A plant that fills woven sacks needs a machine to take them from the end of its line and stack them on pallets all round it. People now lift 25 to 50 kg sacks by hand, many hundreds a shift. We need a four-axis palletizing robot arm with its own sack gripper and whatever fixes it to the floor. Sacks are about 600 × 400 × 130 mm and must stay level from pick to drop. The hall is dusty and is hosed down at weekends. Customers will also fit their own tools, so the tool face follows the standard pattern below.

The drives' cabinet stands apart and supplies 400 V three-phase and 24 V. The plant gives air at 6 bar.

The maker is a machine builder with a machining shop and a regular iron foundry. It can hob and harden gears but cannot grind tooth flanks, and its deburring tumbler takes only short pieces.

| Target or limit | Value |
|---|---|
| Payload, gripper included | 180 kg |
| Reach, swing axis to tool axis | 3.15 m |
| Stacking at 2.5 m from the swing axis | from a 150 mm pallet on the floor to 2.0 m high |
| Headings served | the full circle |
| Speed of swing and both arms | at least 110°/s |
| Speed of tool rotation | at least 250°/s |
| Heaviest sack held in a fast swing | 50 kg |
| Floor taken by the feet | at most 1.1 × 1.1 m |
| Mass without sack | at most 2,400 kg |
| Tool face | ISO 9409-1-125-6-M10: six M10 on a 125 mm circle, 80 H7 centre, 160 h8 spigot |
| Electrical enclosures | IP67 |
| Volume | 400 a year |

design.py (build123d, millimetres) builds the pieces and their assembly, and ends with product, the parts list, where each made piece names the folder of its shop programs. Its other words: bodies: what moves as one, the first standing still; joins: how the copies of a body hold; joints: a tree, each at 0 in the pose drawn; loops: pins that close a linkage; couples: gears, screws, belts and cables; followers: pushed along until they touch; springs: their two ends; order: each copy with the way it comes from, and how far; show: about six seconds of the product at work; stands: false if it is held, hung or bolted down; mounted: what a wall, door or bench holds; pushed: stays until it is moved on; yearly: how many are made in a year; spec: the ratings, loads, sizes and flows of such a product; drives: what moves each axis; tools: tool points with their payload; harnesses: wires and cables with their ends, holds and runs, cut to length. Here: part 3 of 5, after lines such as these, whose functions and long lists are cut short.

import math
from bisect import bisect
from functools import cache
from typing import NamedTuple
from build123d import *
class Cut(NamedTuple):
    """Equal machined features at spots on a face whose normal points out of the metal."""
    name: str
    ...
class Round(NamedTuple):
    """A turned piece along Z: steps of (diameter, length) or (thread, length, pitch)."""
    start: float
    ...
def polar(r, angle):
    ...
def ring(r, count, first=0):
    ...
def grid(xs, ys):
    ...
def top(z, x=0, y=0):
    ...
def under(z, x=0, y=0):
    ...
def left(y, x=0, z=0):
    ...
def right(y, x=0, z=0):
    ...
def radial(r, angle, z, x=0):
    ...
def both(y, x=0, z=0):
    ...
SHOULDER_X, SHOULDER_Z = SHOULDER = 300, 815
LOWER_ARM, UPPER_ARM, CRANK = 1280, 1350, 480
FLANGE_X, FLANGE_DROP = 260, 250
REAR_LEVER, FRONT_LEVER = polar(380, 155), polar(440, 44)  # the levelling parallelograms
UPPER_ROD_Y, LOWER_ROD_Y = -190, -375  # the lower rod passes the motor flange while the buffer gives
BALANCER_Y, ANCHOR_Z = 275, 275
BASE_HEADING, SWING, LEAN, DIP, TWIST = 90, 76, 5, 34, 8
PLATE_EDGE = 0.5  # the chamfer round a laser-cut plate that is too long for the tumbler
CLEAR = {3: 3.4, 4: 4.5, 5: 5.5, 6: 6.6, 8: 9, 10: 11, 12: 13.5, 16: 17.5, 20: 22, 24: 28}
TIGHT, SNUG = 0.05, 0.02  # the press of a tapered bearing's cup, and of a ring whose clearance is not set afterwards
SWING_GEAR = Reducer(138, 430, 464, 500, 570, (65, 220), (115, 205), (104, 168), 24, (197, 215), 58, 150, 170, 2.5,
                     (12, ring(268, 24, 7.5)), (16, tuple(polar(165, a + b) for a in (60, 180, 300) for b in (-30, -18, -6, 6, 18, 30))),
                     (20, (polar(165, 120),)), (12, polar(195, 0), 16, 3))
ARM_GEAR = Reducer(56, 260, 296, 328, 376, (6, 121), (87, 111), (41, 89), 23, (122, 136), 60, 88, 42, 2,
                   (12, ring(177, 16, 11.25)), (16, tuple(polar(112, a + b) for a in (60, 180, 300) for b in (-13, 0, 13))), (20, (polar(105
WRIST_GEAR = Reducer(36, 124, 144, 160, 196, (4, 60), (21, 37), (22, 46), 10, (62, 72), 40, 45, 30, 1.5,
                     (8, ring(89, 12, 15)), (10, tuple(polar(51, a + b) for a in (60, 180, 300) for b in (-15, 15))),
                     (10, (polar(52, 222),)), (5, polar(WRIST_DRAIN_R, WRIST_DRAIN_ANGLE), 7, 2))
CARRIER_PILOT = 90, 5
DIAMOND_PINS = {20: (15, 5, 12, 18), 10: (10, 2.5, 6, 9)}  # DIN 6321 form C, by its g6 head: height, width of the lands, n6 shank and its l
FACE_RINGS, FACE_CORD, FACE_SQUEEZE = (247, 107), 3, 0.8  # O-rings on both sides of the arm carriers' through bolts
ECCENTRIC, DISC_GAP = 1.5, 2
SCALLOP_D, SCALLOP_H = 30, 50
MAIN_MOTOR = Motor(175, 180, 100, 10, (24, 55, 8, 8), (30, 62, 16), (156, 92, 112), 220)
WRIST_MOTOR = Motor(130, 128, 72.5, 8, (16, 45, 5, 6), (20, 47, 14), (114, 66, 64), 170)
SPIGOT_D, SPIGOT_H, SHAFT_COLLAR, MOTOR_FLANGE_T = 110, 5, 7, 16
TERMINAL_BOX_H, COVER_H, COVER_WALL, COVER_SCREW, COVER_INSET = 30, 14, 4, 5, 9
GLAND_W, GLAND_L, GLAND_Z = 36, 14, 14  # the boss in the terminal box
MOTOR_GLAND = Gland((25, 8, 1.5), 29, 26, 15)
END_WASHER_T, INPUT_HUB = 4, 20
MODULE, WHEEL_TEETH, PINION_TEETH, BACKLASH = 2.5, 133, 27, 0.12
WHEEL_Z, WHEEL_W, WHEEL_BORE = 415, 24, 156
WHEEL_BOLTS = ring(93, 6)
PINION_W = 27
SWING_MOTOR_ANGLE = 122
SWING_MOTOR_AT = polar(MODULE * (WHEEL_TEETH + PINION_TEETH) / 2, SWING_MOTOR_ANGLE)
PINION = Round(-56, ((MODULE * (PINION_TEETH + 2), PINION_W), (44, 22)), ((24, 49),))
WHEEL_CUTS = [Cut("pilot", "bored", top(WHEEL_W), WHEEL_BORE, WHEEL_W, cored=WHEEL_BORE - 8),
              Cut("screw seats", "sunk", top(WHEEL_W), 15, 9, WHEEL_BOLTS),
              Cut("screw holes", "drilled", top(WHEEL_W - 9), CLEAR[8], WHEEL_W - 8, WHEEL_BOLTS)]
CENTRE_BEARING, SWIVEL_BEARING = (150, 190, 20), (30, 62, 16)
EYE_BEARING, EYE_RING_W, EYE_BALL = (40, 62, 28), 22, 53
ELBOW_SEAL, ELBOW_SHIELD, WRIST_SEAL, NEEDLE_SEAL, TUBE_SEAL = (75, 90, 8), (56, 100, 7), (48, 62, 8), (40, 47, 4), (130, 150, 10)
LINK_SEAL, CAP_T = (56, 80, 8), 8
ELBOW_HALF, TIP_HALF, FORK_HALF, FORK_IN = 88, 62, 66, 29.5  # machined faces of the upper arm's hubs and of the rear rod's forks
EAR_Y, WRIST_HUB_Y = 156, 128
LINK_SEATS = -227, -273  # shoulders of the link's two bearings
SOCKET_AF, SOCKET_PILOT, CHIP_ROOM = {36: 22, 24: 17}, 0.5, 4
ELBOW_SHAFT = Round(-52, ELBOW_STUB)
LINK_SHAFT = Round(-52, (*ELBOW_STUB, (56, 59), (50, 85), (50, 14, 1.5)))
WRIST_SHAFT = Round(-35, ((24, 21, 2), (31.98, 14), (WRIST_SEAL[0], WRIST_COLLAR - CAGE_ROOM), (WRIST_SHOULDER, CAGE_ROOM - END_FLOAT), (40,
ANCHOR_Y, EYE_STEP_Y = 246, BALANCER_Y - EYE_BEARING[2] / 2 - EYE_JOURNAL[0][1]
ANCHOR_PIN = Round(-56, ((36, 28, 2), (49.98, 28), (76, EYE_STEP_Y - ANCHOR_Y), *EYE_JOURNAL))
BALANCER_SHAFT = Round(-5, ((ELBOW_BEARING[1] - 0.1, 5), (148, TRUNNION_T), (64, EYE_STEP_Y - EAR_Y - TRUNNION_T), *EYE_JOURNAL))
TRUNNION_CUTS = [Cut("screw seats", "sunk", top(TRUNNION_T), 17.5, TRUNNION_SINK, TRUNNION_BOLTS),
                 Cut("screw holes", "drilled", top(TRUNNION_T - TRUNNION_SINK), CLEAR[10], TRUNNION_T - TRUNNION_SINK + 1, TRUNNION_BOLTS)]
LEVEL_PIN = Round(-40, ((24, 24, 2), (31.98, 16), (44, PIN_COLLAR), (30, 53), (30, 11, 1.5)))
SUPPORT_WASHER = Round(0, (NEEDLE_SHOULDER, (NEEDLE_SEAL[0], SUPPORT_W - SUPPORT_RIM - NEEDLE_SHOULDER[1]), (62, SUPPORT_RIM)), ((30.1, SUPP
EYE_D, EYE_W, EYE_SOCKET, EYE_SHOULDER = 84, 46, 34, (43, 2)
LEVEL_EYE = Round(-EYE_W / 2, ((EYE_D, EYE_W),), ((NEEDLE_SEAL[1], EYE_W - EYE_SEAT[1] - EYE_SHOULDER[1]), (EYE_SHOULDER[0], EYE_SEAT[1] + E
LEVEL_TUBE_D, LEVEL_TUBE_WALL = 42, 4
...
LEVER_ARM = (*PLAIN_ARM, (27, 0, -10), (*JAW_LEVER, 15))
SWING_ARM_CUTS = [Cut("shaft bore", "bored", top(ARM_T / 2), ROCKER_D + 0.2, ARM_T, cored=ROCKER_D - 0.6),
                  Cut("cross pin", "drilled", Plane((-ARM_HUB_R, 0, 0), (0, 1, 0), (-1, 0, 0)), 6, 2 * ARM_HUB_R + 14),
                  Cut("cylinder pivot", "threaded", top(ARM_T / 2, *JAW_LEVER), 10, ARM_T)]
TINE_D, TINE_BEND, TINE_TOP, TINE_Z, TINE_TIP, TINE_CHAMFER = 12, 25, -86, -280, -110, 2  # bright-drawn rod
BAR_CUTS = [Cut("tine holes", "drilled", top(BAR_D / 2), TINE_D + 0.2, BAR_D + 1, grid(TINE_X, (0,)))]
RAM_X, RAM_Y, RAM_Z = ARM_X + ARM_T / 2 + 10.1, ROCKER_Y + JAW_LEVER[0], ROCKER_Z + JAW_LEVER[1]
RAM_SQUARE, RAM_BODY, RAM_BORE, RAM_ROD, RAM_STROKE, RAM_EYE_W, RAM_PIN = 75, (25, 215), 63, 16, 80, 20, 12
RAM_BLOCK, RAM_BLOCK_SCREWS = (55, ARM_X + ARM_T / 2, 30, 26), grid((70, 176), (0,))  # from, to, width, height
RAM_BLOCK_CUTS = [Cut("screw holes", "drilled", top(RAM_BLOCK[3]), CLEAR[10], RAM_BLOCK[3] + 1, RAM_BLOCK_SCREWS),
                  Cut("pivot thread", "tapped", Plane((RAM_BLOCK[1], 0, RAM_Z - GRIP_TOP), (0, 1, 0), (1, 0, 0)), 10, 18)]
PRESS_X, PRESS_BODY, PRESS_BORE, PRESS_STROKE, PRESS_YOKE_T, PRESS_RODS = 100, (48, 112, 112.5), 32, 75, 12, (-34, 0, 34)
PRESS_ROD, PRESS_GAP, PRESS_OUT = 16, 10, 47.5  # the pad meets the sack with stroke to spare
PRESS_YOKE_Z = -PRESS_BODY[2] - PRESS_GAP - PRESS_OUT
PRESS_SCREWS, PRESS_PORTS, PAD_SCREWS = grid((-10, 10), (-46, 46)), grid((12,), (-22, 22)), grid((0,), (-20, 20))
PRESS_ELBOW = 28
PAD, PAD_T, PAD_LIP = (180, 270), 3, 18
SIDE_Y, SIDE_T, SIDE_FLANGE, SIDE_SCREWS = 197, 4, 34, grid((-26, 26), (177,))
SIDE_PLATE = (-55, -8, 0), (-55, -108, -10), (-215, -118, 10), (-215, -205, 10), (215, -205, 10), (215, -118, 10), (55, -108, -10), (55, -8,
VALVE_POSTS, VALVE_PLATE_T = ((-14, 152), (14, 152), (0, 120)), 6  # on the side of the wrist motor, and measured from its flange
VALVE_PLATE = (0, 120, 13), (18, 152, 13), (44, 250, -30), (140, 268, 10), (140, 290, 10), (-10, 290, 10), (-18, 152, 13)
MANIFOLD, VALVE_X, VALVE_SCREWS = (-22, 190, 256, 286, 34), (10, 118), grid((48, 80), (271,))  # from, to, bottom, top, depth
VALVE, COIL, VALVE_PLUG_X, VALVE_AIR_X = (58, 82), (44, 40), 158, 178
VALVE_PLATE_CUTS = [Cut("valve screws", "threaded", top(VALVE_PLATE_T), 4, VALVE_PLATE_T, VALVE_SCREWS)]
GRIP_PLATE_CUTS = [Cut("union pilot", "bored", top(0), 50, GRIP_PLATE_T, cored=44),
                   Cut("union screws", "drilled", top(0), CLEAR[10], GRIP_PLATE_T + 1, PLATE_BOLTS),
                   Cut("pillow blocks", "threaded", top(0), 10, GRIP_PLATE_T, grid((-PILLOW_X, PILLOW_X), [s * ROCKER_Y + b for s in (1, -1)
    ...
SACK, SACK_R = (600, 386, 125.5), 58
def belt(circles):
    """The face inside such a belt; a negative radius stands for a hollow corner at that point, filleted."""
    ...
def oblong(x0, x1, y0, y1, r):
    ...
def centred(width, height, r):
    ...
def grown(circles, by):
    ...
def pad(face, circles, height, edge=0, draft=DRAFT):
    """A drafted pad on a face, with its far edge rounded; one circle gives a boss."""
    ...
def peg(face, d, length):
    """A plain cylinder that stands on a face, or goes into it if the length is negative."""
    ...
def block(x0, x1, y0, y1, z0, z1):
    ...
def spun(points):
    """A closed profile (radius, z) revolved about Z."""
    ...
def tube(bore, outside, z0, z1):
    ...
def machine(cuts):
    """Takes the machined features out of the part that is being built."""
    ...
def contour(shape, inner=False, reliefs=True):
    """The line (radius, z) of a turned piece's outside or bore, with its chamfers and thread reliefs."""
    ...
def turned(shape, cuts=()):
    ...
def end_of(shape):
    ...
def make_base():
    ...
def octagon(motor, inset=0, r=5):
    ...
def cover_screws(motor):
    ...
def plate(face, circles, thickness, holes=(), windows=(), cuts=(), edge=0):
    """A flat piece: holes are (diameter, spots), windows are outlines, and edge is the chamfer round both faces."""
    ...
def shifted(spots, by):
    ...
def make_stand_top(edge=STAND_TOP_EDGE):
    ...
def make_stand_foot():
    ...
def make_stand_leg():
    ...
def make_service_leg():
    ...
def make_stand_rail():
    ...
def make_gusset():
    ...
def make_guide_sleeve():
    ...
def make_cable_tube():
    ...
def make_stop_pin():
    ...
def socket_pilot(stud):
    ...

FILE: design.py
def stub_shaft(stud):
    """The hexagon socket in its end is as deep as it is wide."""
    flats = SOCKET_AF[stud.outside[0][0]]
    with BuildPart() as part:
        add(turned(stud, [socket_pilot(stud)]))
        add(hexagon(flats, end_of(stud) - flats, end_of(stud)), mode=Mode.SUBTRACT)
    return part.part


def make_balancer_shaft():
    return turned(BALANCER_SHAFT, TRUNNION_CUTS)


def make_elbow_shaft():
    return stub_shaft(ELBOW_SHAFT)


def make_link_shaft():
    return stub_shaft(LINK_SHAFT)


def make_wrist_shaft():
    return stub_shaft(WRIST_SHAFT)


def make_anchor_pin():
    return stub_shaft(ANCHOR_PIN)


def make_level_pin():
    return stub_shaft(LEVEL_PIN)


def make_support_washer():
    return turned(SUPPORT_WASHER)


def make_level_eye():
    return turned(LEVEL_EYE, LEVEL_EYE_CUTS)


def level_tube(centres):
    return tube(LEVEL_TUBE_D - 2 * LEVEL_TUBE_WALL, LEVEL_TUBE_D, EYE_SOCKET, centres - EYE_SOCKET)


def make_lower_level_tube():
    return level_tube(LOWER_ARM)


def make_upper_level_tube():
    return level_tube(UPPER_ARM)


def make_rod_pin():
    return turned(ROD_PIN, ROD_PIN_CUTS)


def make_rod_sleeve():
    return turned(ROD_SLEEVE)


def make_thrust_washer():
    return turned(THRUST_WASHER)


def make_tool_flange():
    return turned(TOOL_FLANGE, TOOL_FLANGE_CUTS)


def gear_outline(teeth):
    """Involute teeth of 20 degrees with round roots, one of them on +X."""
    pitch_r, pressure = MODULE * teeth / 2, math.radians(20)
    base_r, root_r, tip_r = pitch_r * math.cos(pressure), pitch_r - 1.25 * MODULE, pitch_r + MODULE
    involute = lambda a: math.tan(a) - a
    half = lambda r: math.degrees((math.pi * MODULE / 2 - BACKLASH) / (2 * pitch_r) + involute(pressure) - involute(math.acos(min(base_r / r, 1))))
    foot_r = max(base_r, root_r + 0.3 * MODULE)
    radii = foot_r, (foot_r + tip_r) / 2, tip_r
    with BuildLine() as tooth:
        for way in (-1, 1):
            ThreePointArc(*(polar(r, way * half(r)) for r in radii))
        ThreePointArc(*(polar(tip_r, way * half(tip_r)) for way in (-1, 0, 1)))
        ThreePointArc(polar(foot_r, half(foot_r)), polar(root_r, 180 / teeth), polar(foot_r, 360 / teeth - half(foot_r)))
    return Face(Wire([edge.rotate(Axis.Z, 360 * k / teeth) for k in range(teeth) for edge in tooth.edges()]))


def keyway(motor, z0, z1, play=0.3):
    d, _, key, _ = motor.shaft
    return block(0, d / 2 + 3 * key / 8 + play, -key / 2, key / 2, z0, z1)


def make_swing_pinion():
    with BuildPart() as part:
        extrude(top(PINION.start) * gear_outline(PINION_TEETH), end_of(PINION) - PINION.start, dir=(0, 0, 1))
        add(turned(PINION._replace(outside=((PINION.outside[0][0] + 2, PINION_W), PINION.outside[1]))), mode=Mode.INTERSECT)
        add(keyway(MAIN_MOTOR, PINION.start, 0), mode=Mode.SUBTRACT)
    return part.part


def make_swing_wheel():
    with BuildPart() as part:
        extrude(gear_outline(WHEEL_TEETH), WHEEL_W, dir=(0, 0, 1))
        machine(WHEEL_CUTS)
    return part.part


# ================================================================ balancer
def make_balancer_can():
    return turned(BALANCER_CAN)


def make_balancer_lid():
    return turned(BALANCER_LID, LID_CUTS)


def make_balancer_floor():
    return turned(BALANCER_FLOOR, VENT_CUTS)


def make_balancer_ear():
    return plate(right(EYE_HALF), BALANCER_EAR, 2 * EYE_HALF, cuts=BALANCER_EAR_CUTS)


def make_guide_ring():
    return turned(GUIDE_RING)


def make_guide_tube():
    return turned(GUIDE_TUBE)


def make_guide_bush():
    return turned(GUIDE_BUSH)


def make_pull_rod():
    return turned(PULL_ROD, PULL_ROD_CUTS)


def make_piston():
    return turned(PISTON)


def make_piston_bush():
    return turned(PISTON_BUSH)

def make_rod_plug():
    return turned(ROD_PLUG, ROD_PLUG_CUTS)


def make_rod_eye():
    r = PULL_ROD_D / 2
    with BuildPart() as part:
        with BuildSketch(Plane.XZ):
            with BuildLine():
                Polyline((r, 0), *contour(ROD_EYE)[2:], (0, end_of(ROD_EYE)), (0, -r))
                CenterArc((0, 0), r, -90, 90)
            make_face()
        revolve(axis=Axis.Z)
        machine(ROD_EYE_CUTS)
    return part.part


def make_spring_guide():
    return turned(SPRING_GUIDE)


def coil_spring(fitted, wire, outside, *_):
    return tube(outside - 2 * wire, outside, 0, fitted)


def make_outer_spring():
    return coil_spring(SPRING_FITTED, *OUTER_SPRING)


def make_inner_spring():
    return coil_spring(INNER_FITTED, *INNER_SPRING)


# ================================================================ covers, brackets and boards
def make_stop_block():
    return turned(STOP_BLOCK, STOP_BEDS + STOP_BLOCK_CUTS)


def make_floor_plate():
    return plate(Plane.XY, oblong(BULKHEAD.origin.X, BASE_HALF - 6, 1 - BOX_HALF, BOX_HALF - 1, 34), FLOOR_T, [(CLEAR[6], FLOOR_SCREWS), FLOOR_DRAINS])


def make_board_tray():
    return plate(Plane.XY, oblong(*TRAY), TRAY_T, [(CLEAR[6], TRAY_SCREWS)], cuts=TRAY_CUTS)


def make_hatch_cover(edge=PLATE_EDGE):
    return plate(Plane.XY, grown(centred(*HATCH, 1), HATCH_RIM - 2), LID_T, [(CLEAR[6], HATCH_SCREWS)], edge=edge)


def soft_gasket(window, screws):
    """A strip round a window, with an eye for each spacer."""
    with BuildPart() as part:
        with BuildSketch():
            add(belt(grown(window, SOFT_W)))
            add(belt(window), mode=Mode.SUBTRACT)
            with Locations(*screws):
                Circle(SOFT_W)
                Circle(SPACER_HOLE / 2, mode=Mode.SUBTRACT)
        extrude(amount=SOFT_T)
    return part.part


def make_hatch_gasket():
    return soft_gasket(centred(*HATCH, 14), HATCH_SCREWS)


def make_panel_gasket():
    return soft_gasket(centred(*PANEL_WINDOW, 12), PANEL_SCREWS)


def make_tube_cover():
    return plate(Plane.XY, TUBE_COVER, LID_T, [(CLEAR[6], TUBE_COVER_SCREWS), (TRUNK_GLAND.thread[0] + 0.4, [(0, 0)])], cuts=TUBE_COVER_CUTS)


def make_tube_gasket():
    return plate(Plane.XY, TUBE_COVER, SOFT_T, [(SPACER_HOLE, TUBE_COVER_SCREWS), (TUBE_SEAL[1] + 2, [(0, 0)])])


def make_connector_panel(edge=PLATE_EDGE):
    holes = [(CLEAR[6], PANEL_SCREWS), (BUTTON_D + 1, shifted(BUTTON_SPOTS, BUTTONS_AT)),
             *((ROUND_SOCKETS[kind][0] + 0.4, [at]) for kind, at in (("signal", SIGNAL_AT), ("tool", TOOL_AT), ("air", AIR_AT)))]
    return plate(Plane.XY, centred(*PANEL_SIZE, 8), PANEL_T, holes, [shifted(centred(*POWER_CUTOUT, 3), POWER_AT)], PANEL_CUTS, edge)


def make_button_guard():
    return plate(Plane.XY, centred(*GUARD, 8), GUARD_T, windows=[centred(*GUARD_SLOT, 8)], cuts=GUARD_CUTS)


def bend(face, inside, thickness, width, start):
    """A right-angle bend of sheet about the face's origin, from the angle start, drawn to both sides of the face."""
    with BuildPart() as part:
        with BuildSketch(face):
            Circle(inside + thickness)
            Circle(inside, mode=Mode.SUBTRACT)
            Rectangle(inside + thickness, inside + thickness, rotation=start, align=(Align.MIN, Align.MIN), mode=Mode.INTERSECT)
        extrude(amount=width / 2, both=True)
    return part.part


def across(x, y, z):
    return Plane((x, y, z), (0, 1, 0), (1, 0, 0))


def make_cable_bracket():
    (x0, knee_z, _), (x1, _, _) = BRACKET[:2]
    knee_y, foot = BRACKET_Y - 2 * BRACKET_T, BRACKET_FACE.origin
    with BuildPart() as part:
        add(plate(right(BRACKET_Y), BRACKET, BRACKET_T, cuts=BRACKET_CUTS))
        add(bend(across(foot.X, knee_y, knee_z), BRACKET_T, BRACKET_T, x1 - x0, -90))
        add(plate(top(foot.Z), oblong(x0, x1, BRACKET_Y - BRACKET_FOOT, knee_y, 0), BRACKET_T, [(CLEAR[6], shifted(BRACKET_SCREWS, (foot.X, foot.Y)))]))
    return part.part


def make_torque_stay():
    pin_z = STAY_PIN_Z - FLANGE_DROP - STAY_Z
    return plate(Plane.XY, STAY, STAY_T, [(CLEAR[6], STAY_SCREWS)], [((0, pin_z - 2, 5.2), (0, pin_z + 2, 5.2))])


def make_valve_plate():
    return plate(Plane.XY, VALVE_PLATE, VALVE_PLATE_T, [(CLEAR[6], VALVE_POSTS)], cuts=VALVE_PLATE_CUTS)


def make_measurement_board():
    return plate(Plane.XY, centred(*MEASURE_BOARD, 0), BOARD_T, [(3.2, MEASURE_BOARD_HOLES)])


def make_brake_board():
    return plate(Plane.XY, centred(*BRAKE_BOARD, 0), BOARD_T, [(3.2, BRAKE_BOARD_HOLES)])


# ================================================================ gripper
def make_gripper_plate(edge=PLATE_EDGE):
    return plate(top(-GRIP_PLATE_T), centred(*GRIP_PLATE, 10), GRIP_PLATE_T, cuts=GRIP_PLATE_CUTS, edge=edge)


def make_rocker_shaft():
    return turned(ROCKER, ROCKER_CUTS)


def swing_arm(outline, cuts):
    return plate(top(-ARM_T / 2), outline, ARM_T, [(BAR_D + 0.3, grid((BAR_Y,), BAR_Z))], cuts=cuts)


def make_plain_arm():
    return swing_arm(PLAIN_ARM, SWING_ARM_CUTS[:-1])


def make_lever_arm():
    return swing_arm(LEVER_ARM, SWING_ARM_CUTS)


def make_tine_bar():
    with BuildPart() as part:
        Cylinder(BAR_D / 2, BAR_L, rotation=(0, 90, 0))
        machine(BAR_CUTS)
    return part.part


def make_tine():
    with BuildPart() as part:
        with BuildLine() as path:
            FilletPolyline((0, BAR_Y, TINE_TOP), (0, BAR_Y, TINE_Z), (0, TINE_TIP, TINE_Z), radius=TINE_BEND)
        with BuildSketch(top(TINE_TOP, 0, BAR_Y)):
            Circle(TINE_D / 2)
        sweep(path=path.wire())
        chamfer([edge for face in part.faces().filter_by(GeomType.PLANE) for edge in face.edges()], TINE_CHAMFER)
    return part.part


def make_cylinder_block():
    x0, x1, width, height = RAM_BLOCK
    with BuildPart() as part:
        add(block(x0, x1, -width / 2, width / 2, 0, height))
        machine(RAM_BLOCK_CUTS)
    return part.part


def make_clamp_pad():
    half = PAD[1] / 2 - 2 * PAD_T
    with BuildPart() as part:
        add(plate(Plane.XY, centred(PAD[0], 2 * half, 0), PAD_T, [(CLEAR[6], PAD_SCREWS)]))
        for side, start in ((1, -90), (-1, 180)):
            add(bend(across(0, side * half, 2 * PAD_T), PAD_T, PAD_T, PAD[0], start))
            add(block(-PAD[0] / 2, PAD[0] / 2, *sorted((side * (half + PAD_T), side * PAD[1] / 2)), 2 * PAD_T, PAD_LIP))
    return part.part


def make_side_plate():
    half, knee_y = SIDE_PLATE[-1][0], SIDE_Y - 2 * SIDE_T
    with BuildPart() as part:
        add(plate(right(SIDE_Y), SIDE_PLATE, SIDE_T))
        add(bend(across(0, knee_y, -2 * SIDE_T), SIDE_T, SIDE_T, 2 * half, 0))
        add(plate(top(-SIDE_T), oblong(-half, half, SIDE_Y - SIDE_FLANGE, knee_y, 0), SIDE_T, [(CLEAR[6], SIDE_SCREWS)]))
    return part.part


# ================================================================ bought: fasteners, bearings and seals
def hexagon(flats, z0, z1):
    with BuildPart() as part:
        with BuildSketch(top(z0)):
            RegularPolygon(flats / 2, 6, major_radius=False)
        extrude(amount=z1 - z0)
    return part.part


def unit(solids, hollows=(), cuts=()):
    """A bought part, drawn to its outer sizes."""
    with BuildPart() as part:
        add(solids)
        if hollows:
            add(hollows, mode=Mode.SUBTRACT)
        machine(cuts)
    return part.part


@cache
def make_cap_screw(d, length):
    """ISO 4762."""
    head, key = {3: (5.5, 2.5), 4: (7, 3), 5: (8.5, 4), 6: (10, 5), 8: (13, 6), 10: (16, 8), 12: (18, 10), 16: (24, 14), 24: (36, 19)}[d]
    return unit([spun([(0, -length), (d / 2, -length), (d / 2, 0), (head / 2, 0), (head / 2, 0.9 * d), (0.44 * head, d), (0, d)])], [hexagon(key, 0.45 * d, d)])


@cache
def make_button_screw(length):
    """ISO 7380 M6."""
    return unit([spun([(0, -length), (3, -length), (3, 0), (5.25, 0), (5.25, 0.5), (4.2, 2.1), (2.4, 3.3), (0, 3.3)])], [hexagon(4, 1.2, 3.3)])


def make_floor_anchor():
    """What stands above the floor of an M20 anchor, with its washer and nut."""
    return unit([peg(top(-FOOT_T), 20, FOOT_T + 45), peg(Plane.XY, 37, 3), hexagon(30, 3, 21)])


def make_dowel(d, length):
    return turned(Round(0, ((d, length),), edge=d / 10))


def make_diamond_pin(d, height, land, shank, length):
    """Its two lands face along Y, so that it is free along X, toward the pilot."""
    with BuildPart() as part:
        with BuildSketch():
            Polygon(*((way * x, way * y) for way in (1, -1) for x, y in ((land / 2, -d / 2), (0.38 * d, 0), (land / 2, d / 2))), align=None)
        extrude(amount=height)
        add(turned(Round(0, ((d - 0.01, height),), edge=0.2, cone=(d / 15, d / 4))), mode=Mode.INTERSECT)
        add(turned(Round(-length, ((shank + SNUG, length + 1),))))
    return part.part


def make_shoulder_screw():
    """ISO 7379, 12 across the shoulder, M10."""
    length = RAM_EYE_W + 0.2
    return unit([peg(Plane.XY, 10, -16), peg(Plane.XY, RAM_PIN - 0.04, length), peg(top(length), 18, 9)], [hexagon(6, length + 4, length + 9)])


def make_lock_nut(d, _, outside, width):
    return unit([tube(d, outside, 0, width)], [Rot(0, 0, a) * block(outside / 2 - 2.5, outside, -3, 3, 0, width) for a in range(0, 360, 90)])


def make_ring(size):
    return tube(size[0], size[1], 0, size[2])


def make_seal(size, preload=0):
    """A shaft seal: its case, and its lip on the shaft."""
    r0, r1, w = size[0] / 2, size[1] / 2, size[2]
    lip = min((r1 - r0) / 4, 2) + preload
    return spun([(r0 - preload, 0), (r1, 0), (r1, w), (r1 - lip, w), (r1 - lip, w / 2), (r0 + lip, w / 2), (r0 + lip, w), (r0 - preload, w)])


def make_race(size, outer, taper=0, parted=0):
    """One ring of a bearing; the inner one counts the rolling elements as its own, unless they are parted at a given diameter. A tapered one opens toward +Z."""
    r0, r1, w = size[0] / 2, size[1] / 2, size[2]
    track, slope = (parted / 2 or r0 + 0.68 * (r1 - r0)) - 0.03 * (not outer), taper * (r1 - r0)
    wall = r1 if outer else r0
    return spun([(wall, 0), (track - slope, 0), (track + slope, w), (wall, w)])


def make_grooved_race(size, outer):
    """One ring of a deep-groove bearing whose outer ring floats in its seat; the row of balls is a torus on the inner ring"""
    bore, outside, width = size
    with BuildPart() as part:
        add(make_race(size, outer))
        with Locations((0, 0, width / 2)):
            Torus((bore + outside) / 4, 0.15 * (outside - bore) + 0.1 * outer, mode=Mode.SUBTRACT if outer else Mode.ADD)
    return part.part


def make_eye_ring(outer):
    """A ring of a spherical plain bearing."""
    bore, outside, width = EYE_BEARING
    if outer:
        return unit([peg(top(-EYE_RING_W / 2), outside, EYE_RING_W)], [Solid.make_sphere(EYE_BALL / 2 + 0.03)])
    with BuildPart() as part:
        Sphere(EYE_BALL / 2)
        add(tube(bore, outside, -width / 2, width / 2), mode=Mode.INTERSECT)
    return part.part


def make_circlip(bore, groove, thickness, width):
    """DIN 472, as it lies in its groove."""
    eyes = [polar(groove / 2 - 0.7 * width, side * 20) for side in (1, -1)]
    return unit([tube(groove - 2 * width, groove, 0, thickness), *(peg(top(0, *eye), 1.25 * width, thickness) for eye in eyes)],
                [block(0, groove, -bore / 10, bore / 10, 0, thickness), *(peg(top(0, *eye), 2.5, thickness) for eye in eyes)])


def make_grease_nipple():
    """DIN 71412 A, with a taper thread M6."""
    return unit([spun([(0, -5), (3, -5), (3, 3), (2.2, 5), (2.2, 6), (3.25, 7.5), (3.25, 8.5), (2, 10.5), (0, 10.5)]), hexagon(7, 0.8, 3.5)])


def make_set_screw(d, length):
    """ISO 4026."""
    return unit([turned(Round(-length, ((d, length),), edge=0.6))], [hexagon(d / 2, -0.6 * d, 0)])


def make_o_ring(bore, cord):
    with BuildPart() as part:
        Torus((bore + cord) / 2, cord / 2)
    return part.part


def make_end_cap(d):
    return unit([peg(Plane.XY, d + 0.04, CAP_T)], [peg(Plane.XY, d - 5, CAP_T - 2)])


def make_oil_plug(d, head):
    return unit([peg(Plane.XY, d, -0.7 * d), peg(Plane.XY, head, 3), hexagon(0.75 * head, 3, 0.7 * d)])


def make_taper_plug(d, length):
    """DIN 906: it seals in its thread."""
    return unit([peg(top(-0.5), d, -length)], [hexagon(d / 2, -0.5 - length / 2, 0)])


def make_buffer(size, spots):
    """A tapered block of polyurethane, cast on a steel plate; the screws' heads lie sunk on the plate."""
    length, width, height, steel = size
    outline = centred(length, width, 8)
    return unit([plate(Plane.XY, outline, steel, [(CLEAR[8], spots)]), pad(top(steel), outline, height - steel, 3, 2)], [peg(top(steel, *spot), 15, height) for spot in spots])


def make_post(length):
    return unit([hexagon(POST_AF, 0, length), peg(Plane.XY, 6, -POST_STUD)], [peg(top(length), 6, -POST_THREAD)])


def clip_eye(d):
    return 0, d / 2 + CLIP_TAB, d / 2 + CLIP_T


def make_clip(d):
    """A lined clip to DIN 3016; the bundle runs along X."""
    _, y, z = clip_eye(d)
    eye = across(-CLIP_W / 2, y, z)
    return unit([peg(eye, d + 2 * CLIP_T - 0.4, CLIP_W), block(-CLIP_W / 2, CLIP_W / 2, -7.5, y, 0, CLIP_T)], [peg(eye, d, CLIP_W), peg(Plane.XY, CLEAR[6], CLIP_T)])


# ================================================================ bought: reducers, without their teeth
def pin_r(gear):
    return round(0.7 * gear.race / gear.pins, 1)


def carrier_end(gear):
    return gear.disc_z[1] + gear.bearing_w


def journal_d(gear):
    return round(0.3 * gear.crank_r)


def carrier_posts(gear, z0, z1, play=0):
    """The three posts that tie the carrier's halves together through the discs."""
    d, spots = gear.carrier_bolts
    per, inward = len(spots) // 3, gear.crank_r / math.hypot(*spots[0]) if gear is WRIST_GEAR else 1
    return [plate(top(z0), [(x * inward, y * inward, 0.8 * d + play) for x, y in spots[k * per:(k + 1) * per]], z1 - z0) for k in range(3)]


def o_ring_z(gear):
    return gear.flange_z[1] + 5.5


def make_reducer_case(gear):
    """Its pilots are ground to h7, for bores of H7."""
    (z0, z1), (f0, f1), (d, spots) = gear.case_z, gear.flange_z, gear.case_bolts
    shell = turned(Round(z0, ((gear.body - 0.04, f0 - z0), (gear.flange, f1 - f0), (gear.body - 0.04, z1 - f1)), ((gear.race, z1 - z0),), 1))
    pins = [peg(top(gear.disc_z[0], *spot), 2 * pin_r(gear), gear.disc_z[1] - gear.disc_z[0]) for spot in ring(gear.race / 2, gear.pins, 180 / gear.pins)]
    hollows = [peg(top(f0, *spot), CLEAR[d], f1 - f0) for spot in spots] + [tube(gear.body - 4.8, gear.body + 1, o_ring_z(gear) - 2, o_ring_z(gear) + 2)]
    if gear is SWING_GEAR:
        hollows += [plate(top(f0), [(x * k, y * k, SCALLOP_D / 2) for k in (1, 1.1)], SCALLOP_H) for x, y in spots]
    return unit([shell, *pins], hollows)


def carrier_threads(gear):
    d, spots = gear.carrier_bolts
    return [Cut("output threads", "threaded", under(0), d, min(2 * d + 4, gear.disc_z[0] - 2), spots)]


def face_groove(bore, cord):
    return tube(bore - cord / 3, bore + 7 * cord / 3, 0, FACE_SQUEEZE * cord)


def make_reducer_carrier(gear):
    (z0, z1), end, (d, spots) = gear.disc_z, carrier_end(gear), gear.carrier_bolts
    solids = [tube(gear.bore, gear.carrier, 0, z0), tube(gear.bore, gear.carrier, z1, end), *carrier_posts(gear, z0, z1)]
    hollows = [peg(top(z0 - gear.bearing_w, *spot), journal_d(gear), end) for spot in ring(gear.crank_r, 3)]
    hollows += [peg(top(0, *spot), gear.dowels[0] + 0.02, gear.dowels[0] + 1) for spot in gear.dowels[1]]
    if gear.drain:
        way, spot, *seal_size = gear.drain
        hollows += [peg(top(0, *spot), way, z0), Pos(*spot) * face_groove(*seal_size)]
    if gear is ARM_GEAR:
        hollows += [face_groove(bore, FACE_CORD) for bore in FACE_RINGS]
        return unit([*solids, peg(top(10), CARRIER_PILOT[0] - 0.03, -10 - CARRIER_PILOT[1])], hollows + [peg(top(0, *spot), CLEAR[d], end) for spot in spots])
    if gear is SWING_GEAR:
        hollows += [peg(top(end), WHEEL_BORE, -18), peg(top(end - 18), WHEEL_BORE + 16.06, 12.1)]
    else:
        solids.append(peg(top(6), gear.bore + 2, 6))
    return unit(solids, hollows, carrier_threads(gear))


def make_main_bearing(gear):
    return tube(gear.carrier + 0.06, gear.race, 0, gear.bearing_w)


def make_reducer_seal(gear):
    """Its lip is drawn free; the carrier spreads it."""
    return make_seal((gear.carrier, gear.race, gear.disc_z[0] - gear.bearing_w - gear.case_z[0] - 1), (gear.race - gear.carrier) / 17)


def make_cycloid_disc(gear):
    """One lobe fewer than the case has pins; the lobes stop short of the pins."""
    thick, lobes = (gear.disc_z[1] - gear.disc_z[0] - DISC_GAP) / 2, gear.pins - 1
    tip = gear.race / 2 - pin_r(gear) - ECCENTRIC - 0.3
    with BuildPart() as part:
        with BuildLine() as rim:
            for k in range(lobes):
                ThreePointArc(*(polar(tip - 2 * ECCENTRIC * abs(side), 360 * (k + side / 2) / lobes) for side in (-1, 0, 1)))
        extrude(Face(rim.wire()), thick, dir=(0, 0, 1))
        add([peg(Plane.XY, gear.bore + 6, thick), *carrier_posts(gear, 0, thick, 2 * ECCENTRIC),
             *(peg(top(0, *spot), journal_d(gear) + 8, thick) for spot in ring(gear.crank_r, 3))], mode=Mode.SUBTRACT)
    return part.part


def make_crankshaft(gear):
    """Two opposed eccentrics, and the spur gear at its tip circle."""
    (z0, z1), (p0, p1), d = gear.disc_z, gear.planet_z, journal_d(gear)
    return unit([peg(top(p0), d, z0 - gear.bearing_w - p0), peg(top(z0, ECCENTRIC), d + 8, (z1 - z0) / 2), peg(top(z1, -ECCENTRIC), d + 8, (z0 - z1) / 2),
                 peg(top((z0 + z1 - DISC_GAP) / 2), d + 14, DISC_GAP), peg(top(p0), 2 * (gear.crank_r + gear.module) - gear.sun, p1 - p0)])


def sun_root(gear):
    return gear.sun - 2.5 * gear.module


def make_input_gear(gear, motor):
    """A hub and the teeth, which are drawn at their root circle; measured from the motor's flange."""
    d, length = motor.shaft[:2]
    return unit([tube(d, sun_root(gear), -length - 1, -SHAFT_COLLAR), tube(d, gear.sun + 2 * gear.module, -SHAFT_COLLAR - INPUT_HUB, -SHAFT_COLLAR)], [keyway(motor, -length - 1, 0)])


def sleeve_threads():
    return [Cut("wheel threads", "threaded", top(WHEEL_Z - BASE_H), 8, 13, WHEEL_BOLTS)]


def make_centre_gear():
    """The input sleeve, with its lower bearing and the journal for the upper one."""
    end, seat = carrier_end(SWING_GEAR), WHEEL_Z - BASE_H
    steps = ((WHEEL_BORE + 16, 12), (WHEEL_BORE - 0.06, 7), (sun_root(SWING_GEAR), seat - end - 14), (206, 13),
             (WHEEL_BORE - 0.02, CENTRE_BEARING_Z - WHEEL_Z), (CENTRE_BEARING[0] + SNUG, CENTRE_BEARING[2]))
    return turned(Round(end - 18, steps, ((SWING_GEAR.bore, sum(s[1] for s in steps)),)), sleeve_threads())


# ================================================================ bought: servo motors
def motor_levels(motor):
    """Where the stator, the rear bearing, the brake and the resolver begin."""
    stator = motor.bearing[2] + 6
    rear = stator + motor.stator[2] + 24
    return stator, rear, rear + motor.bearing[2], motor.length - 14


def gland_face(motor):
    return radial(motor.square / 2, 0, motor.length + GLAND_Z)


def housing_threads(motor):
    side = [Cut("side threads", "threaded", left(motor.square / 2), 6, 13, [(x, -z) for x, z in VALVE_POSTS])] * (motor is WRIST_MOTOR)
    return [Cut("cover threads", "threaded", top(motor.length + TERMINAL_BOX_H), COVER_SCREW, 14, cover_screws(motor)),
            Cut("gland thread", "threaded", gland_face(motor), MOTOR_GLAND.thread[0], GLAND_L, pitch=MOTOR_GLAND.thread[2]), *side]


def terminal_x(motor):
    return 24 - motor.square / 2


def make_motor_housing(motor):
    stator, rear, brake, _ = motor_levels(motor)
    half, end, edge = motor.square / 2, motor.length, octagon(motor, 0, 10)[1][1]
    flutes = [Rot(0, 0, a) * block(half - 2, half, y - 2, y + 2, MOTOR_FLANGE_T + 8, rear) for a in range(0, 360, 90) for y in (3 - edge, edge - 3)]
    with BuildPart() as flange:
        Box(motor.square, motor.square, MOTOR_FLANGE_T, align=(Align.CENTER, Align.CENTER, Align.MIN))
        add(peg(Plane.XY, 2 * (motor.bolt_r + motor.bolt + 2), MOTOR_FLANGE_T), mode=Mode.INTERSECT)
    return unit([flange.part, plate(Plane.XY, octagon(motor, 0, 10), end), turned(Round(-SPIGOT_H, ((SPIGOT_D - 0.03, SPIGOT_H + 1),))),
                 plate(top(end), octagon(motor, 0, 10), TERMINAL_BOX_H, windows=[octagon(motor, COVER_WALL, 6)]), *(peg(top(end, *spot), 16, TERMINAL_BOX_H) for spot in cover_screws(motor)),
                 block(half - GLAND_L, half - 1, -GLAND_W / 2, GLAND_W / 2, end, end + TERMINAL_BOX_H), block(8 - half, terminal_x(motor), -25, 25, end, end + 24)],
                [peg(top(-SPIGOT_H), motor.bearing[0] + 1, 12), peg(top(6), motor.bearing[1], end - 6), peg(top(stator), motor.stator[0], rear - stator),
                 peg(top(brake), motor.square - 50, end - brake), *flutes,
                 tube(SPIGOT_D - 3.1, SPIGOT_D + 1, -3.9, -1.1), *(peg(top(0, *spot), CLEAR[motor.bolt], MOTOR_FLANGE_T) for spot in ring(motor.bolt_r, 4, 45))],
                housing_threads(motor))


def make_stator(motor):
    """The lamination stack with the heads of its winding."""
    outside, bore, length = motor.stator
    return turned(Round(motor_levels(motor)[0] + 1, ((outside - 12, 11), (outside, length), (outside - 12, 11)), ((bore + 8, 11), (bore, length), (bore + 8, 11))))


def shaft_thread(motor):
    return [Cut("end thread", "threaded", under(-motor.shaft[1]), motor.shaft[3], 20)]


def make_rotor(motor):
    d, length, key, _ = motor.shaft
    return unit([peg(top(-length), d, length), peg(top(-SHAFT_COLLAR), motor.bearing[0], motor.length + SHAFT_COLLAR - 5),
                 peg(top(motor_levels(motor)[0] + 12), motor.stator[1] - 2, motor.stator[2]), keyway(motor, 3 - length, -SHAFT_COLLAR - 3, 0)], cuts=shaft_thread(motor))


def make_brake(motor):
    return tube(motor.bearing[0] + 1, motor.square - 50, *motor_levels(motor)[2:])


def make_resolver(motor):
    start = top(motor_levels(motor)[3])
    return unit([peg(start, 52, motor.length - start.origin.Z)], [peg(start, motor.bearing[0] + 1, motor.length - start.origin.Z - 2)])


def make_end_washer(motor):
    return tube(CLEAR[motor.shaft[3]], 1.5 * motor.shaft[0], 0, END_WASHER_T)


# ================================================================ bought: electrics and air
def make_power_socket():
    return unit([plate(Plane.XY, centred(*POWER_FLANGE, 5), 4, [(CLEAR[4], POWER_SCREWS)]), plate(Plane.XY, centred(43, 93, 5), 28),
                 plate(top(-POWER_TAIL), grown(centred(*POWER_CUTOUT, 3), -0.5), POWER_TAIL)], [plate(top(14), centred(35, 85, 3), 14)])


def make_round_socket(kind):
    thread, flats, length = ROUND_SOCKETS[kind]
    mouth = peg(top(length), 6, -length - SOCKET_TAIL) if kind == "air" else peg(top(length), thread - 6, -10)
    return unit([peg(Plane.XY, thread, -SOCKET_TAIL), hexagon(flats, 0, 5), peg(Plane.XY, thread - 2, length)], [mouth])


def make_socket_nut(kind):
    thread, flats, _ = ROUND_SOCKETS[kind]
    return unit([hexagon(flats, 0, 5)], [peg(Plane.XY, thread, 5)])


def make_brake_button():
    return unit([block(-6, 6, -6, 6, 0, 7), peg(Plane.XY, BUTTON_D, STANDOFF + 1.5)])


def make_button_boot():
    return unit([peg(Plane.XY, 16, 3)], [peg(Plane.XY, BUTTON_D + 1, 2)])


def make_standoff():
    return unit([peg(Plane.XY, STANDOFF_D, STANDOFF)], [peg(top(STANDOFF), 3, -STANDOFF_THREAD)])


def make_grommet():
    """Four screws swell its rubber against the hole and the cables. Its holes, one for each cable, are drawn as one."""
    waist, bead, lip = GROMMET_HOLE + 4, (GROMMET_HOLE + 6, 4), (GROMMET_HOLE + 10, 4)
    body = turned(Round(-BULKHEAD_T - bead[1], (bead, (waist, BULKHEAD_T), lip), ((TRUNK_D, bead[1] + BULKHEAD_T + lip[1]),)))
    return unit([body, *(Pos(*spot) * hexagon(7, 1, lip[1] + 3) for spot in ring(GROMMET_HOLE / 2 - 3, 4, 45))])


def make_cable_gland(gland):
    """The holes of its insert, one for each cable, are drawn as one."""
    (d, length, _), flats, height, bore = gland
    return unit([turned(Round(-length, ((d, length + height),), cone=(3, 4))), hexagon(flats, 0, 5), hexagon(flats, height - 17, height - 5)], [peg(top(height), bore, -height - length)])


def make_gland_nut():
    flats, height = GLAND_NUT
    return unit([hexagon(flats, 0, height)], [peg(Plane.XY, TRUNK_GLAND.thread[0], height)])


def make_air_swivel():
    """A bulkhead fitting whose lower end turns on a ball bearing."""
    return unit([make_round_socket("air"), tube(6, 14, -SWIVEL_TAIL, -SOCKET_TAIL)])


def make_battery():
    return unit([plate(Plane.XY, centred(*BATTERY[:2], 4), BATTERY[2]), plate(Plane.XY, centred(84, 16, 3), 3, [(CLEAR[4], BATTERY_SCREWS)])])


def bowl_threads():
    return [Cut("bowl threads", "threaded", right(-58, x, AIR_UNIT_OUT), *BOWL_THREAD, pitch=1.5) for x in AIR_BOWLS]


def make_air_unit():
    """Regulator and oiler heads on their bracket; X runs along the air's way, Y up, Z out from the leg."""
    upright = lambda x, y: Plane((x, y, AIR_UNIT_OUT), (1, 0, 0), (0, 1, 0))
    heads = [block(x - 33, x + 33, -58, -12, 8, 2 * AIR_UNIT_OUT - 8) for x in AIR_BOWLS]
    return unit([plate(Plane.XY, oblong(-20, 28, -50, 32, 4), 3, [(CLEAR[6], AIR_UNIT_SCREWS)]), block(-20, 20, -50, -20, 3, 9), *heads,
                 peg(across(-AIR_UNIT_HALF, AIR_PORT_Y, AIR_UNIT_OUT), 26, 2 * AIR_UNIT_HALF), peg(upright(AIR_BOWLS[0], -12), 38, 52), peg(upright(AIR_BOWLS[1], -12), 20, 26),
                 peg(top(2 * AIR_UNIT_OUT - 8, AIR_BOWLS[0], AIR_PORT_Y), 40, 18)], [peg(across(-AIR_UNIT_HALF, AIR_PORT_Y, AIR_UNIT_OUT), 7, 2 * AIR_UNIT_HALF)], bowl_threads())


def make_air_bowl():
    d, length = BOWL_THREAD
    return spun([(0, -length), (d / 2, -length), (d / 2, 0), (26, 0), (26, 66), (20, 80), (6, 83), (6, 90), (0, 90)])


def union_threads():
    return [Cut("plate threads", "threaded", under(-UNION_H), 10, 20, PLATE_BOLTS)]


def make_union_rotor():
    z0, z1 = UNION_RING_Z
    steps = (49.98, 5), (UNION_D + 6, UNION_H + z0 - 0.1), (UNION_D, z1 - z0 + 0.2), (UNION_D + 6, -z1 - 0.1), (TOOL_PILOT - 0.02, 6)
    return turned(Round(-UNION_H - 5, steps), [*union_threads(), Cut("screw seats", "sunk", under(-UNION_H), 17.5, UNION_H - 20, TOOL_BOLTS),
                                               Cut("screw holes", "sunk", top(0), CLEAR[10], 20, TOOL_BOLTS), Cut("dowel holes", "sunk", top(0), 10, 11, TOOL_DOWELS)])


def make_union_ring():
    return unit([tube(UNION_D + 0.1, UNION_RING_D, *UNION_RING_Z), peg(left(UNION_RING_D / 2 - 5, 0, STAY_PIN_Z), 10, 22),
                 block(UNION_RING_D / 2 - 15, UNION_RING_D / 2 + 5, -26, 26, UNION_PORT_Z - 12, UNION_PORT_Z + 12)])


def make_pillow_housing():
    """About the shaft, with its foot upward."""
    return unit([peg(across(-13, 0, 0), 68, 26), plate(top(PILLOW_H - 15), centred(38, 140, 8), 15, [(CLEAR[10], grid((0,), (-PILLOW_BOLT, PILLOW_BOLT)))]),
                 block(-12, 12, -33, 33, 0, PILLOW_H - 10)], [peg(across(-20, 0, 0), 36, 40), peg(across(-7.55, 0, 0), 44.06, 15.1)])

def make_pillow_insert():
    return unit([peg(across(-17, 0, 0), 34, 34), peg(across(-7.5, 0, 0), 44, 15)], [peg(across(-17, 0, 0), ROCKER_D, 34)])


def make_jaw_cylinder():
    """Along Y from its rear eye, with the end switch in its slot."""
    y0, y1 = RAM_BODY
    return unit([plate(left(y0), centred(RAM_SQUARE, RAM_SQUARE, 8), y1 - y0), plate(across(-RAM_EYE_W / 2, 0, 0), ((0, 0, 12), (y0, 0, 12)), RAM_EYE_W),
                 block(-RAM_SQUARE / 2 - 6, 0, y1 - 80, y1 - 50, 10, 18)],
                [peg(left(y0 + 40), RAM_BORE, RAM_STROKE + 30), peg(left(y1), RAM_ROD + 0.1, -45), peg(across(-RAM_EYE_W / 2, 0, 0), RAM_PIN, RAM_EYE_W)])


def make_jaw_rod():
    """Piston, rod and rod eye, extended."""
    piston, eye = RAM_BODY[0] + 40 + RAM_STROKE, across(-RAM_EYE_W / 2, 2 * RAM_Y, 0)
    return unit([peg(left(piston), RAM_BORE - 0.1, 30), peg(left(piston), RAM_ROD, 2 * RAM_Y - piston), peg(left(2 * RAM_Y - 50), 19, 40), peg(eye, 30, RAM_EYE_W)],
                [peg(eye, RAM_PIN, RAM_EYE_W)])


def press_threads():
    return [Cut("mounting threads", "threaded", top(0), 6, 14, PRESS_SCREWS)]


def make_clamp_cylinder():
    height = PRESS_BODY[2]
    return unit([plate(top(-height), centred(*PRESS_BODY[:2], 4), height), *(peg(top(0, *port), 12, PRESS_ELBOW + 6) for port in PRESS_PORTS)],
                [peg(top(-5), PRESS_BORE, -PRESS_STROKE - 10), *(peg(top(-height, 0, y), PRESS_ROD + 0.1, height - 3) for y in PRESS_RODS)], press_threads())


def yoke_threads():
    return [Cut("pad threads", "threaded", under(PRESS_YOKE_Z - PRESS_YOKE_T), 6, PRESS_YOKE_T, PAD_SCREWS)]


def make_clamp_slide():
    """Piston, guide rods and yoke, down on the sack."""
    return unit([plate(top(PRESS_YOKE_Z - PRESS_YOKE_T), centred(PRESS_BODY[0] - 4, PRESS_BODY[1] - 2, 4), PRESS_YOKE_T), peg(top(-5 - PRESS_OUT), PRESS_BORE - 0.1, -10),
                 *(peg(top(PRESS_YOKE_Z, 0, y), PRESS_ROD, PRESS_BODY[2] + PRESS_GAP - 6) for y in PRESS_RODS)], cuts=yoke_threads())


def make_valve_block():
    x0, x1, z0, z1, depth = MANIFOLD
    bodies = [plate(Plane.XY, oblong(x - VALVE[0] / 2, x + VALVE[0] / 2, z1 - 5, z1 + VALVE[1], 4), depth - 1) for x in VALVE_X]
    return unit([plate(Plane.XY, oblong(x0, x1, z0, z1, 2), depth, [(CLEAR[4], VALVE_SCREWS)]), *bodies])


def make_valve_coil():
    return plate(top(2), oblong(-COIL[0] / 2, COIL[0] / 2, 0, COIL[1], 5), MANIFOLD[4] - 5)


def make_sack():
    with BuildPart() as part:
        Box(*SACK, align=(Align.CENTER, Align.CENTER, Align.MIN))
        fillet(part.edges(), SACK_R)
    return part.part


# ================================================================ places
BASE = Pos(0, 0, STAND_H) * Rot(0, 0, BASE_HEADING)
FRAME = BASE * Rot(0, 0, SWING)
AXLE = FRAME * Pos(SHOULDER_X, 0, SHOULDER_Z)
LOWER, CRANKED = AXLE * Rot(0, LEAN, 0), AXLE * Rot(0, DIP, 0)
ELBOW = AXLE * Pos(ELBOW_X, 0, ELBOW_Z)
UPPER = ELBOW * Rot(0, DIP, 0)
REAR_ROD = CRANKED * Pos(-CRANK, 0, 0) * Rot(0, LEAN - DIP, 0)
WRIST = UPPER * Pos(UPPER_ARM, 0, 0) * Rot(0, -DIP, 0)
HEAD = WRIST * Pos(FLANGE_X, 0, -FLANGE_DROP)
TOOL = HEAD * Rot(0, 0, TWIST)
CAN = ELBOW * Pos(0, BALANCER_Y, 0) * Rot(0, BALANCER_TILT, 0)
PULL = CAN * Pos(0, 0, -BALANCER_L)
FLIP, HALVES, QUARTERS = Rot(180, 0, 0), (Rot(0, 0, 0), Rot(0, 0, 180)), [Rot(0, 0, a) for a in range(0, 360, 90)]


def up(z):
    return Pos(0, 0, z)


def on(place, spots, lift=0):
    return [place * Pos(x, y, lift) for x, y in spots]


def seats(place, cuts, name, lift=0):
    """The places over the features of that name."""
    return [spot for cut in cuts if cut.name == name for spot in on(place * cut.face.location, cut.spots, lift)]


def facing(origin, out, along):
    return Plane(origin, along, out).location


LEGS = [turn * Pos(-LEG_AT, -LEG_AT, 0) for turn in QUARTERS]
AIR_UNIT = LEGS[0] * up(FOOT_T) * AIR_UNIT_FACE.location
SWING_GEARBOX = BASE * up(BASE_H)
ARM_CASES = [AXLE * face.location for face in both(CARRIER_Y)]
ARM_CARRIERS = [link * face.location for link, face in zip((LOWER, CRANKED), both(CARRIER_Y))]
FLANGES = [AXLE * face.location for face in both(MOTOR_FLANGE_Y)]
WRIST_CASE, WRIST_CARRIER = HEAD * up(TOOL_FLANGE_T), TOOL * up(TOOL_FLANGE_T)
WHEEL = FRAME * Rot(0, 0, SWING_MOTOR_ANGLE)
MOTORS = [FRAME * Pos(*SWING_MOTOR_AT, SWING_MOTOR_Z) * Rot(0, 0, 90), *(flange * up(MOTOR_SEAT) * Rot(0, 0, a) for flange, a in zip(FLANGES, (90, -90)))]
ROTORS = [MOTORS[0] * Rot(0, 0, SWING_MOTOR_ANGLE - 90), *MOTORS[1:]]
WRIST_DRIVE = WRIST * Pos(FLANGE_X, 0, WRIST_MOTOR_Z)
BOX_RIMS = [*(motor * up(MAIN_MOTOR.length + TERMINAL_BOX_H) for motor in MOTORS), WRIST_DRIVE * up(WRIST_MOTOR.length + TERMINAL_BOX_H)]
GLANDS = [*(motor * gland_face(MAIN_MOTOR).location for motor in MOTORS), WRIST_DRIVE * gland_face(WRIST_MOTOR).location]
ELBOW_STUBS, WRIST_STUBS = [UPPER * face.location for face in both(ELBOW_HALF)], [UPPER * face.location for face in both(TIP_HALF, UPPER_ARM)]
LINK_RACES = [ELBOW * left(LINK_SEATS[0]).location, ELBOW * right(LINK_SEATS[1]).location]
ANCHOR, TRUNNION = AXLE * left(ANCHOR_Y, 0, ANCHOR_Z).location, LOWER * left(EAR_Y, 0, LOWER_ARM).location
BALANCER_EYES = [end * left(0).location for end in (CAN, PULL)]
FORKS = [link * left(0, -CRANK).location for link in (CRANKED, UPPER)]
LEVEL_EYES = [AXLE * right(LOWER_ROD_Y, *REAR_LEVER).location, ELBOW * right(LOWER_ROD_Y, *REAR_LEVER).location,
              ELBOW * left(UPPER_ROD_Y, *FRONT_LEVER).location, WRIST * right(UPPER_ROD_Y, *FRONT_LEVER).location]
LEVEL_RODS = [(AXLE * Pos(REAR_LEVER[0], LOWER_ROD_Y, REAR_LEVER[1]) * Rot(0, LEAN, 0), LOWER_ARM),
              (ELBOW * Pos(FRONT_LEVER[0], UPPER_ROD_Y, FRONT_LEVER[1]) * Rot(0, 90 + DIP, 0), UPPER_ARM)]
LEVEL_ENDS = [rod * facing((0, 0, z), (0, 1, 0), (0, 0, way)) for rod, length in LEVEL_RODS for z, way in ((0, 1), (length, -1))]
STOP = BASE * STOP_FACE.location
FLOOR, SHELF, BACK = BASE * up(SKIRT_Z - FLOOR_T), BASE * up(TRAY_Z), BASE * PANEL.offset(SOFT_FITTED).location
LID = FRAME * up(DECK_SEAT_Z + SOFT_FITTED)
SWIVEL = LID * Pos(SWIVEL_X, 0, LID_T)
MEASURE = SHELF * Pos(*MEASURE_AT, STANDOFF)
BUTTONS = BACK * Pos(*BUTTONS_AT, PANEL_T - STANDOFF)
BRAKES = BUTTONS * Rot(0, 180, 0)
SOCKETS = {kind: BACK * Pos(*at, PANEL_T) for kind, at in (("power", POWER_AT), ("signal", SIGNAL_AT), ("tool", TOOL_AT), ("air", AIR_AT))}
LONG_POSTS = [LOWER * face.location for face in LOWER_POSTS]
SHORT_POSTS = [UPPER * face.location * Rot(0, 0, 180) for face in UPPER_POSTS]
STUD_POSTS = [WRIST * face.location * Rot(0, 0, a) for face, a in zip(WRIST_POSTS, (40, 0))]
TRUNK_CLIPS = [FRAME * left(BRACKET_Y, *BRACKET_CLIPS[0]).location * Rot(0, 0, 200)]
BRANCH_CLIPS = [FRAME * Pos(*at, DECK_SEAT_Z) * Rot(0, 0, a) for at, a in zip(DECK_CLIPS, (0, -25))]
ARM_CLIPS = [FRAME * left(BRACKET_Y, *BRACKET_CLIPS[1]).location * Rot(0, 0, 90),
             *(post * up(LONG_POST) for post in LONG_POSTS), *(post * up(SHORT_POST) for post in SHORT_POSTS),
             *(post * up(length) for post, length in zip(STUD_POSTS, (LONG_POST, SHORT_POST)))]
VALVE_STUDS = [WRIST_DRIVE * left(WRIST_MOTOR.square / 2, *spot).location * Rot(0, 0, 30) for spot in VALVE_POSTS]
VALVE_BACK = WRIST_DRIVE * right(WRIST_MOTOR.square / 2 + SHORT_POST + VALVE_PLATE_T).location
VALVES = VALVE_BACK * up(-MANIFOLD[4])
SIDES = [TOOL * turn for turn in HALVES]
JAWS = [side * Pos(0, ROCKER_Y, ROCKER_Z) for side in SIDES]
RAMS = [side * Pos(RAM_X, -RAM_Y, RAM_Z) for side in SIDES]
PRESSES = [side * Pos(PRESS_X, 0, GRIP_UNDER) for side in SIDES]
PADS = [press * up(PRESS_YOKE_Z - PRESS_YOKE_T - PAD_T) for press in PRESSES]
NIPPLES = [seat for place, cuts in ((CAN, BALANCER_EAR_CUTS), (PULL, ROD_EYE_CUTS + PULL_ROD_CUTS), (REAR_ROD, REAR_ROD_CUTS), *((eye, LEVEL_EYE_CUTS) for eye in LEVEL_ENDS))
           for seat in seats(place, cuts, "grease nipple")]
ALONG_X = Plane.YZ.location
TAPER = 0.18

if __name__ == "__main__":
    def copies(piece, places):
        return [place * piece for place in places]

    def bearings_of(gear, places):
        return copies(make_main_bearing(gear), [p * up(z) for p in places for z in (gear.disc_z[0] - gear.bearing_w, gear.disc_z[1])])

    def discs_of(gear, places):
        return copies(make_cycloid_disc(gear), [p * Pos(x, 0, z) for p in places for x, z in ((ECCENTRIC, gear.disc_z[0]), (-ECCENTRIC, (sum(gear.disc_z) + DISC_GAP) / 2))])

    def cranks_of(gear, places):
        return copies(make_crankshaft(gear), [spot for p in places for spot in on(p, ring(gear.crank_r, 3))])

    def races_of(motor, places, outer):
        return copies(make_race(motor.bearing, outer), [p * up(z) for p in places for z in (6, motor_levels(motor)[1])])

    def shaft_ends(motor, places, lift):
        return [p * up(-motor.shaft[1] - 1) * FLIP * up(lift) for p in places]

    def screws(d, length, places):
        return copies(make_cap_screw(d, length), places)

    def raised(places, z):
        return [p * up(z) for p in places]

    def dowels_of(gear, places):
        d, spots = gear.dowels
        return copies(make_diamond_pin(d, *DIAMOND_PINS[d]), [p * facing((*spot, 0), (0, 0, 1), (*spot, 0)) for p in places for spot in spots])

    def drain_ring(gear, place):
        _, spot, bore, cord = gear.drain
        return place * Pos(*spot, FACE_SQUEEZE * cord / 2) * make_o_ring(bore, cord)

    assembly = Compound(children=[
        # stand
        *copies(make_stand_foot(), LEGS),  # Stand foot
        LEGS[0] * up(FOOT_T) * make_service_leg(),  # Service leg-1
        *copies(make_stand_leg(), raised(LEGS[1:], FOOT_T)),  # Stand leg
        *copies(make_stand_rail(), [turn * Pos(0, -LEG_AT, RAIL_Z) for turn in QUARTERS]),  # Stand rail
        *copies(make_gusset(), [leg * turn * Pos(LEG / 2, 0, FOOT_T) for leg in LEGS for turn in QUARTERS]
                + [leg * turn * Pos(LEG / 2, 0, FOOT_T + LEG_L) * FLIP for leg in LEGS for turn in QUARTERS[:2]]),  # Gusset
        BASE * make_stand_top(),  # Stand top-1
        *copies(make_floor_anchor(), [leg * turn * Pos(ANCHOR_AT, ANCHOR_AT, FOOT_T) for leg in LEGS for turn in QUARTERS]),  # Floor anchor
        AIR_UNIT * make_air_unit(),  # Air unit-1
        *copies(make_air_bowl(), seats(AIR_UNIT, bowl_threads(), "bowl threads")),  # Air bowl
        *screws(6, 12, on(AIR_UNIT, AIR_UNIT_SCREWS, 3)),  # Air unit screw
        *copies(make_guide_sleeve(), on(BASE, SLEEVE_SPOTS)),  # Guide sleeve
        # base
        BASE * make_base(),  # Base-1
        *copies(make_ring((25, 44, 4)), on(BASE, BASE_BOLTS, BOLT_SEAT_Z)),  # Base washer
        *screws(24, BASE_BOLT_L, on(BASE, BASE_BOLTS, BOLT_SEAT_Z + 4)),  # Base bolt
        SWING_GEARBOX * make_cable_tube(),  # Cable tube-1
        SWING_GEARBOX * up(sum(TUBE_GROOVE[1:]) / 2) * make_o_ring(SWING_GEAR.bore - 5, 3),  # Tube O-ring-1
        BASE * DRAIN_FACE.location * make_taper_plug(16, 10),  # Swing drain plug-1
        FLOOR * make_floor_plate(),  # Floor plate-1
        *screws(6, 12, seats(BASE, BASE_CUTS, "floor screws", FLOOR_T)),  # Floor screw
        BASE * Pos(HATCH_X, 0, HATCH_Z) * make_hatch_gasket(),  # Hatch gasket-1
        BASE * Pos(HATCH_X, 0, HATCH_Z + SOFT_FITTED) * make_hatch_cover(),  # Hatch cover-1
        *copies(make_button_screw(20), seats(BASE, BASE_CUTS, "hatch screws", SOFT_FITTED + LID_T)),  # Hatch screw
        *copies(make_ring(GASKET_SPACER), seats(BASE, BASE_CUTS, "hatch screws") + seats(BASE, BASE_CUTS, "panel screws") + seats(FRAME, FRAME_CUTS, "cover screws")),  # Gasket spacer
        BASE * BULKHEAD.location * make_grommet(),  # Grommet-1
        BASE * BREATHER_FACE.location * make_oil_plug(12, 20),  # Breather drain-1
        SHELF * make_board_tray(),  # Board tray-1
        *screws(6, 12, on(SHELF, TRAY_SCREWS, TRAY_T)),  # Tray screw
        *screws(6, 10, on(SHELF, [EARTH_AT], RING_TERMINAL_T)),  # Earth screw
        BASE * PANEL.location * make_panel_gasket(),  # Panel gasket-1
        BACK * make_connector_panel(),  # Connector panel-1
        *copies(make_button_screw(16), on(BACK, PANEL_SCREWS, PANEL_T)),  # Panel screw
        SOCKETS["power"] * make_power_socket(),  # Power socket-1
        *screws(4, 8, on(SOCKETS["power"], POWER_SCREWS, 4)),  # Socket screw
        SOCKETS["signal"] * make_round_socket("signal"),  # Signal socket-1
        SOCKETS["signal"] * up(-PANEL_T) * FLIP * make_socket_nut("signal"),  # Signal socket nut-1
        SOCKETS["tool"] * make_round_socket("tool"),  # Tool socket-1
        SOCKETS["tool"] * up(-PANEL_T) * FLIP * make_socket_nut("tool"),  # Tool socket nut-1
        SOCKETS["air"] * make_round_socket("air"),  # Air inlet-1
        SOCKETS["air"] * up(-PANEL_T) * FLIP * make_socket_nut("air"),  # Air inlet nut-1
        MEASURE * make_measurement_board(),  # Measurement board-1
        BRAKES * make_brake_board(),  # Brake board-1
        *copies(make_brake_button(), on(BUTTONS, BUTTON_SPOTS)),  # Brake button
        *copies(make_button_boot(), on(BUTTONS, BUTTON_SPOTS, STANDOFF)),  # Button boot
        BACK * Pos(*GUARD_AT, PANEL_T) * make_button_guard(),  # Button guard-1
        *screws(4, 14, seats(BACK, PANEL_CUTS, "guard screws", GUARD_T)),  # Guard screw
        *copies(make_standoff(), on(MEASURE, MEASURE_BOARD_HOLES, -STANDOFF) + on(BRAKES, BRAKE_BOARD_HOLES, -STANDOFF)),  # Standoff
        *screws(3, 6, on(MEASURE, MEASURE_BOARD_HOLES, BOARD_T) + on(BRAKES, BRAKE_BOARD_HOLES, BOARD_T)),  # Board screw
        SHELF * Pos(*BATTERY_AT, TRAY_T) * make_battery(),  # Battery-1
        *screws(4, 8, seats(SHELF, TRAY_CUTS, "battery screws", 3)),  # Battery screw
        STOP * make_stop_block(),  # Stop block-1
        *screws(12, 35, on(STOP, STOP_SCREWS, STOP_FLANGE_T)),  # Stop screw
        STOP * up(STOP_PIVOT_Z) * make_stop_pin(),  # Stop pin-1
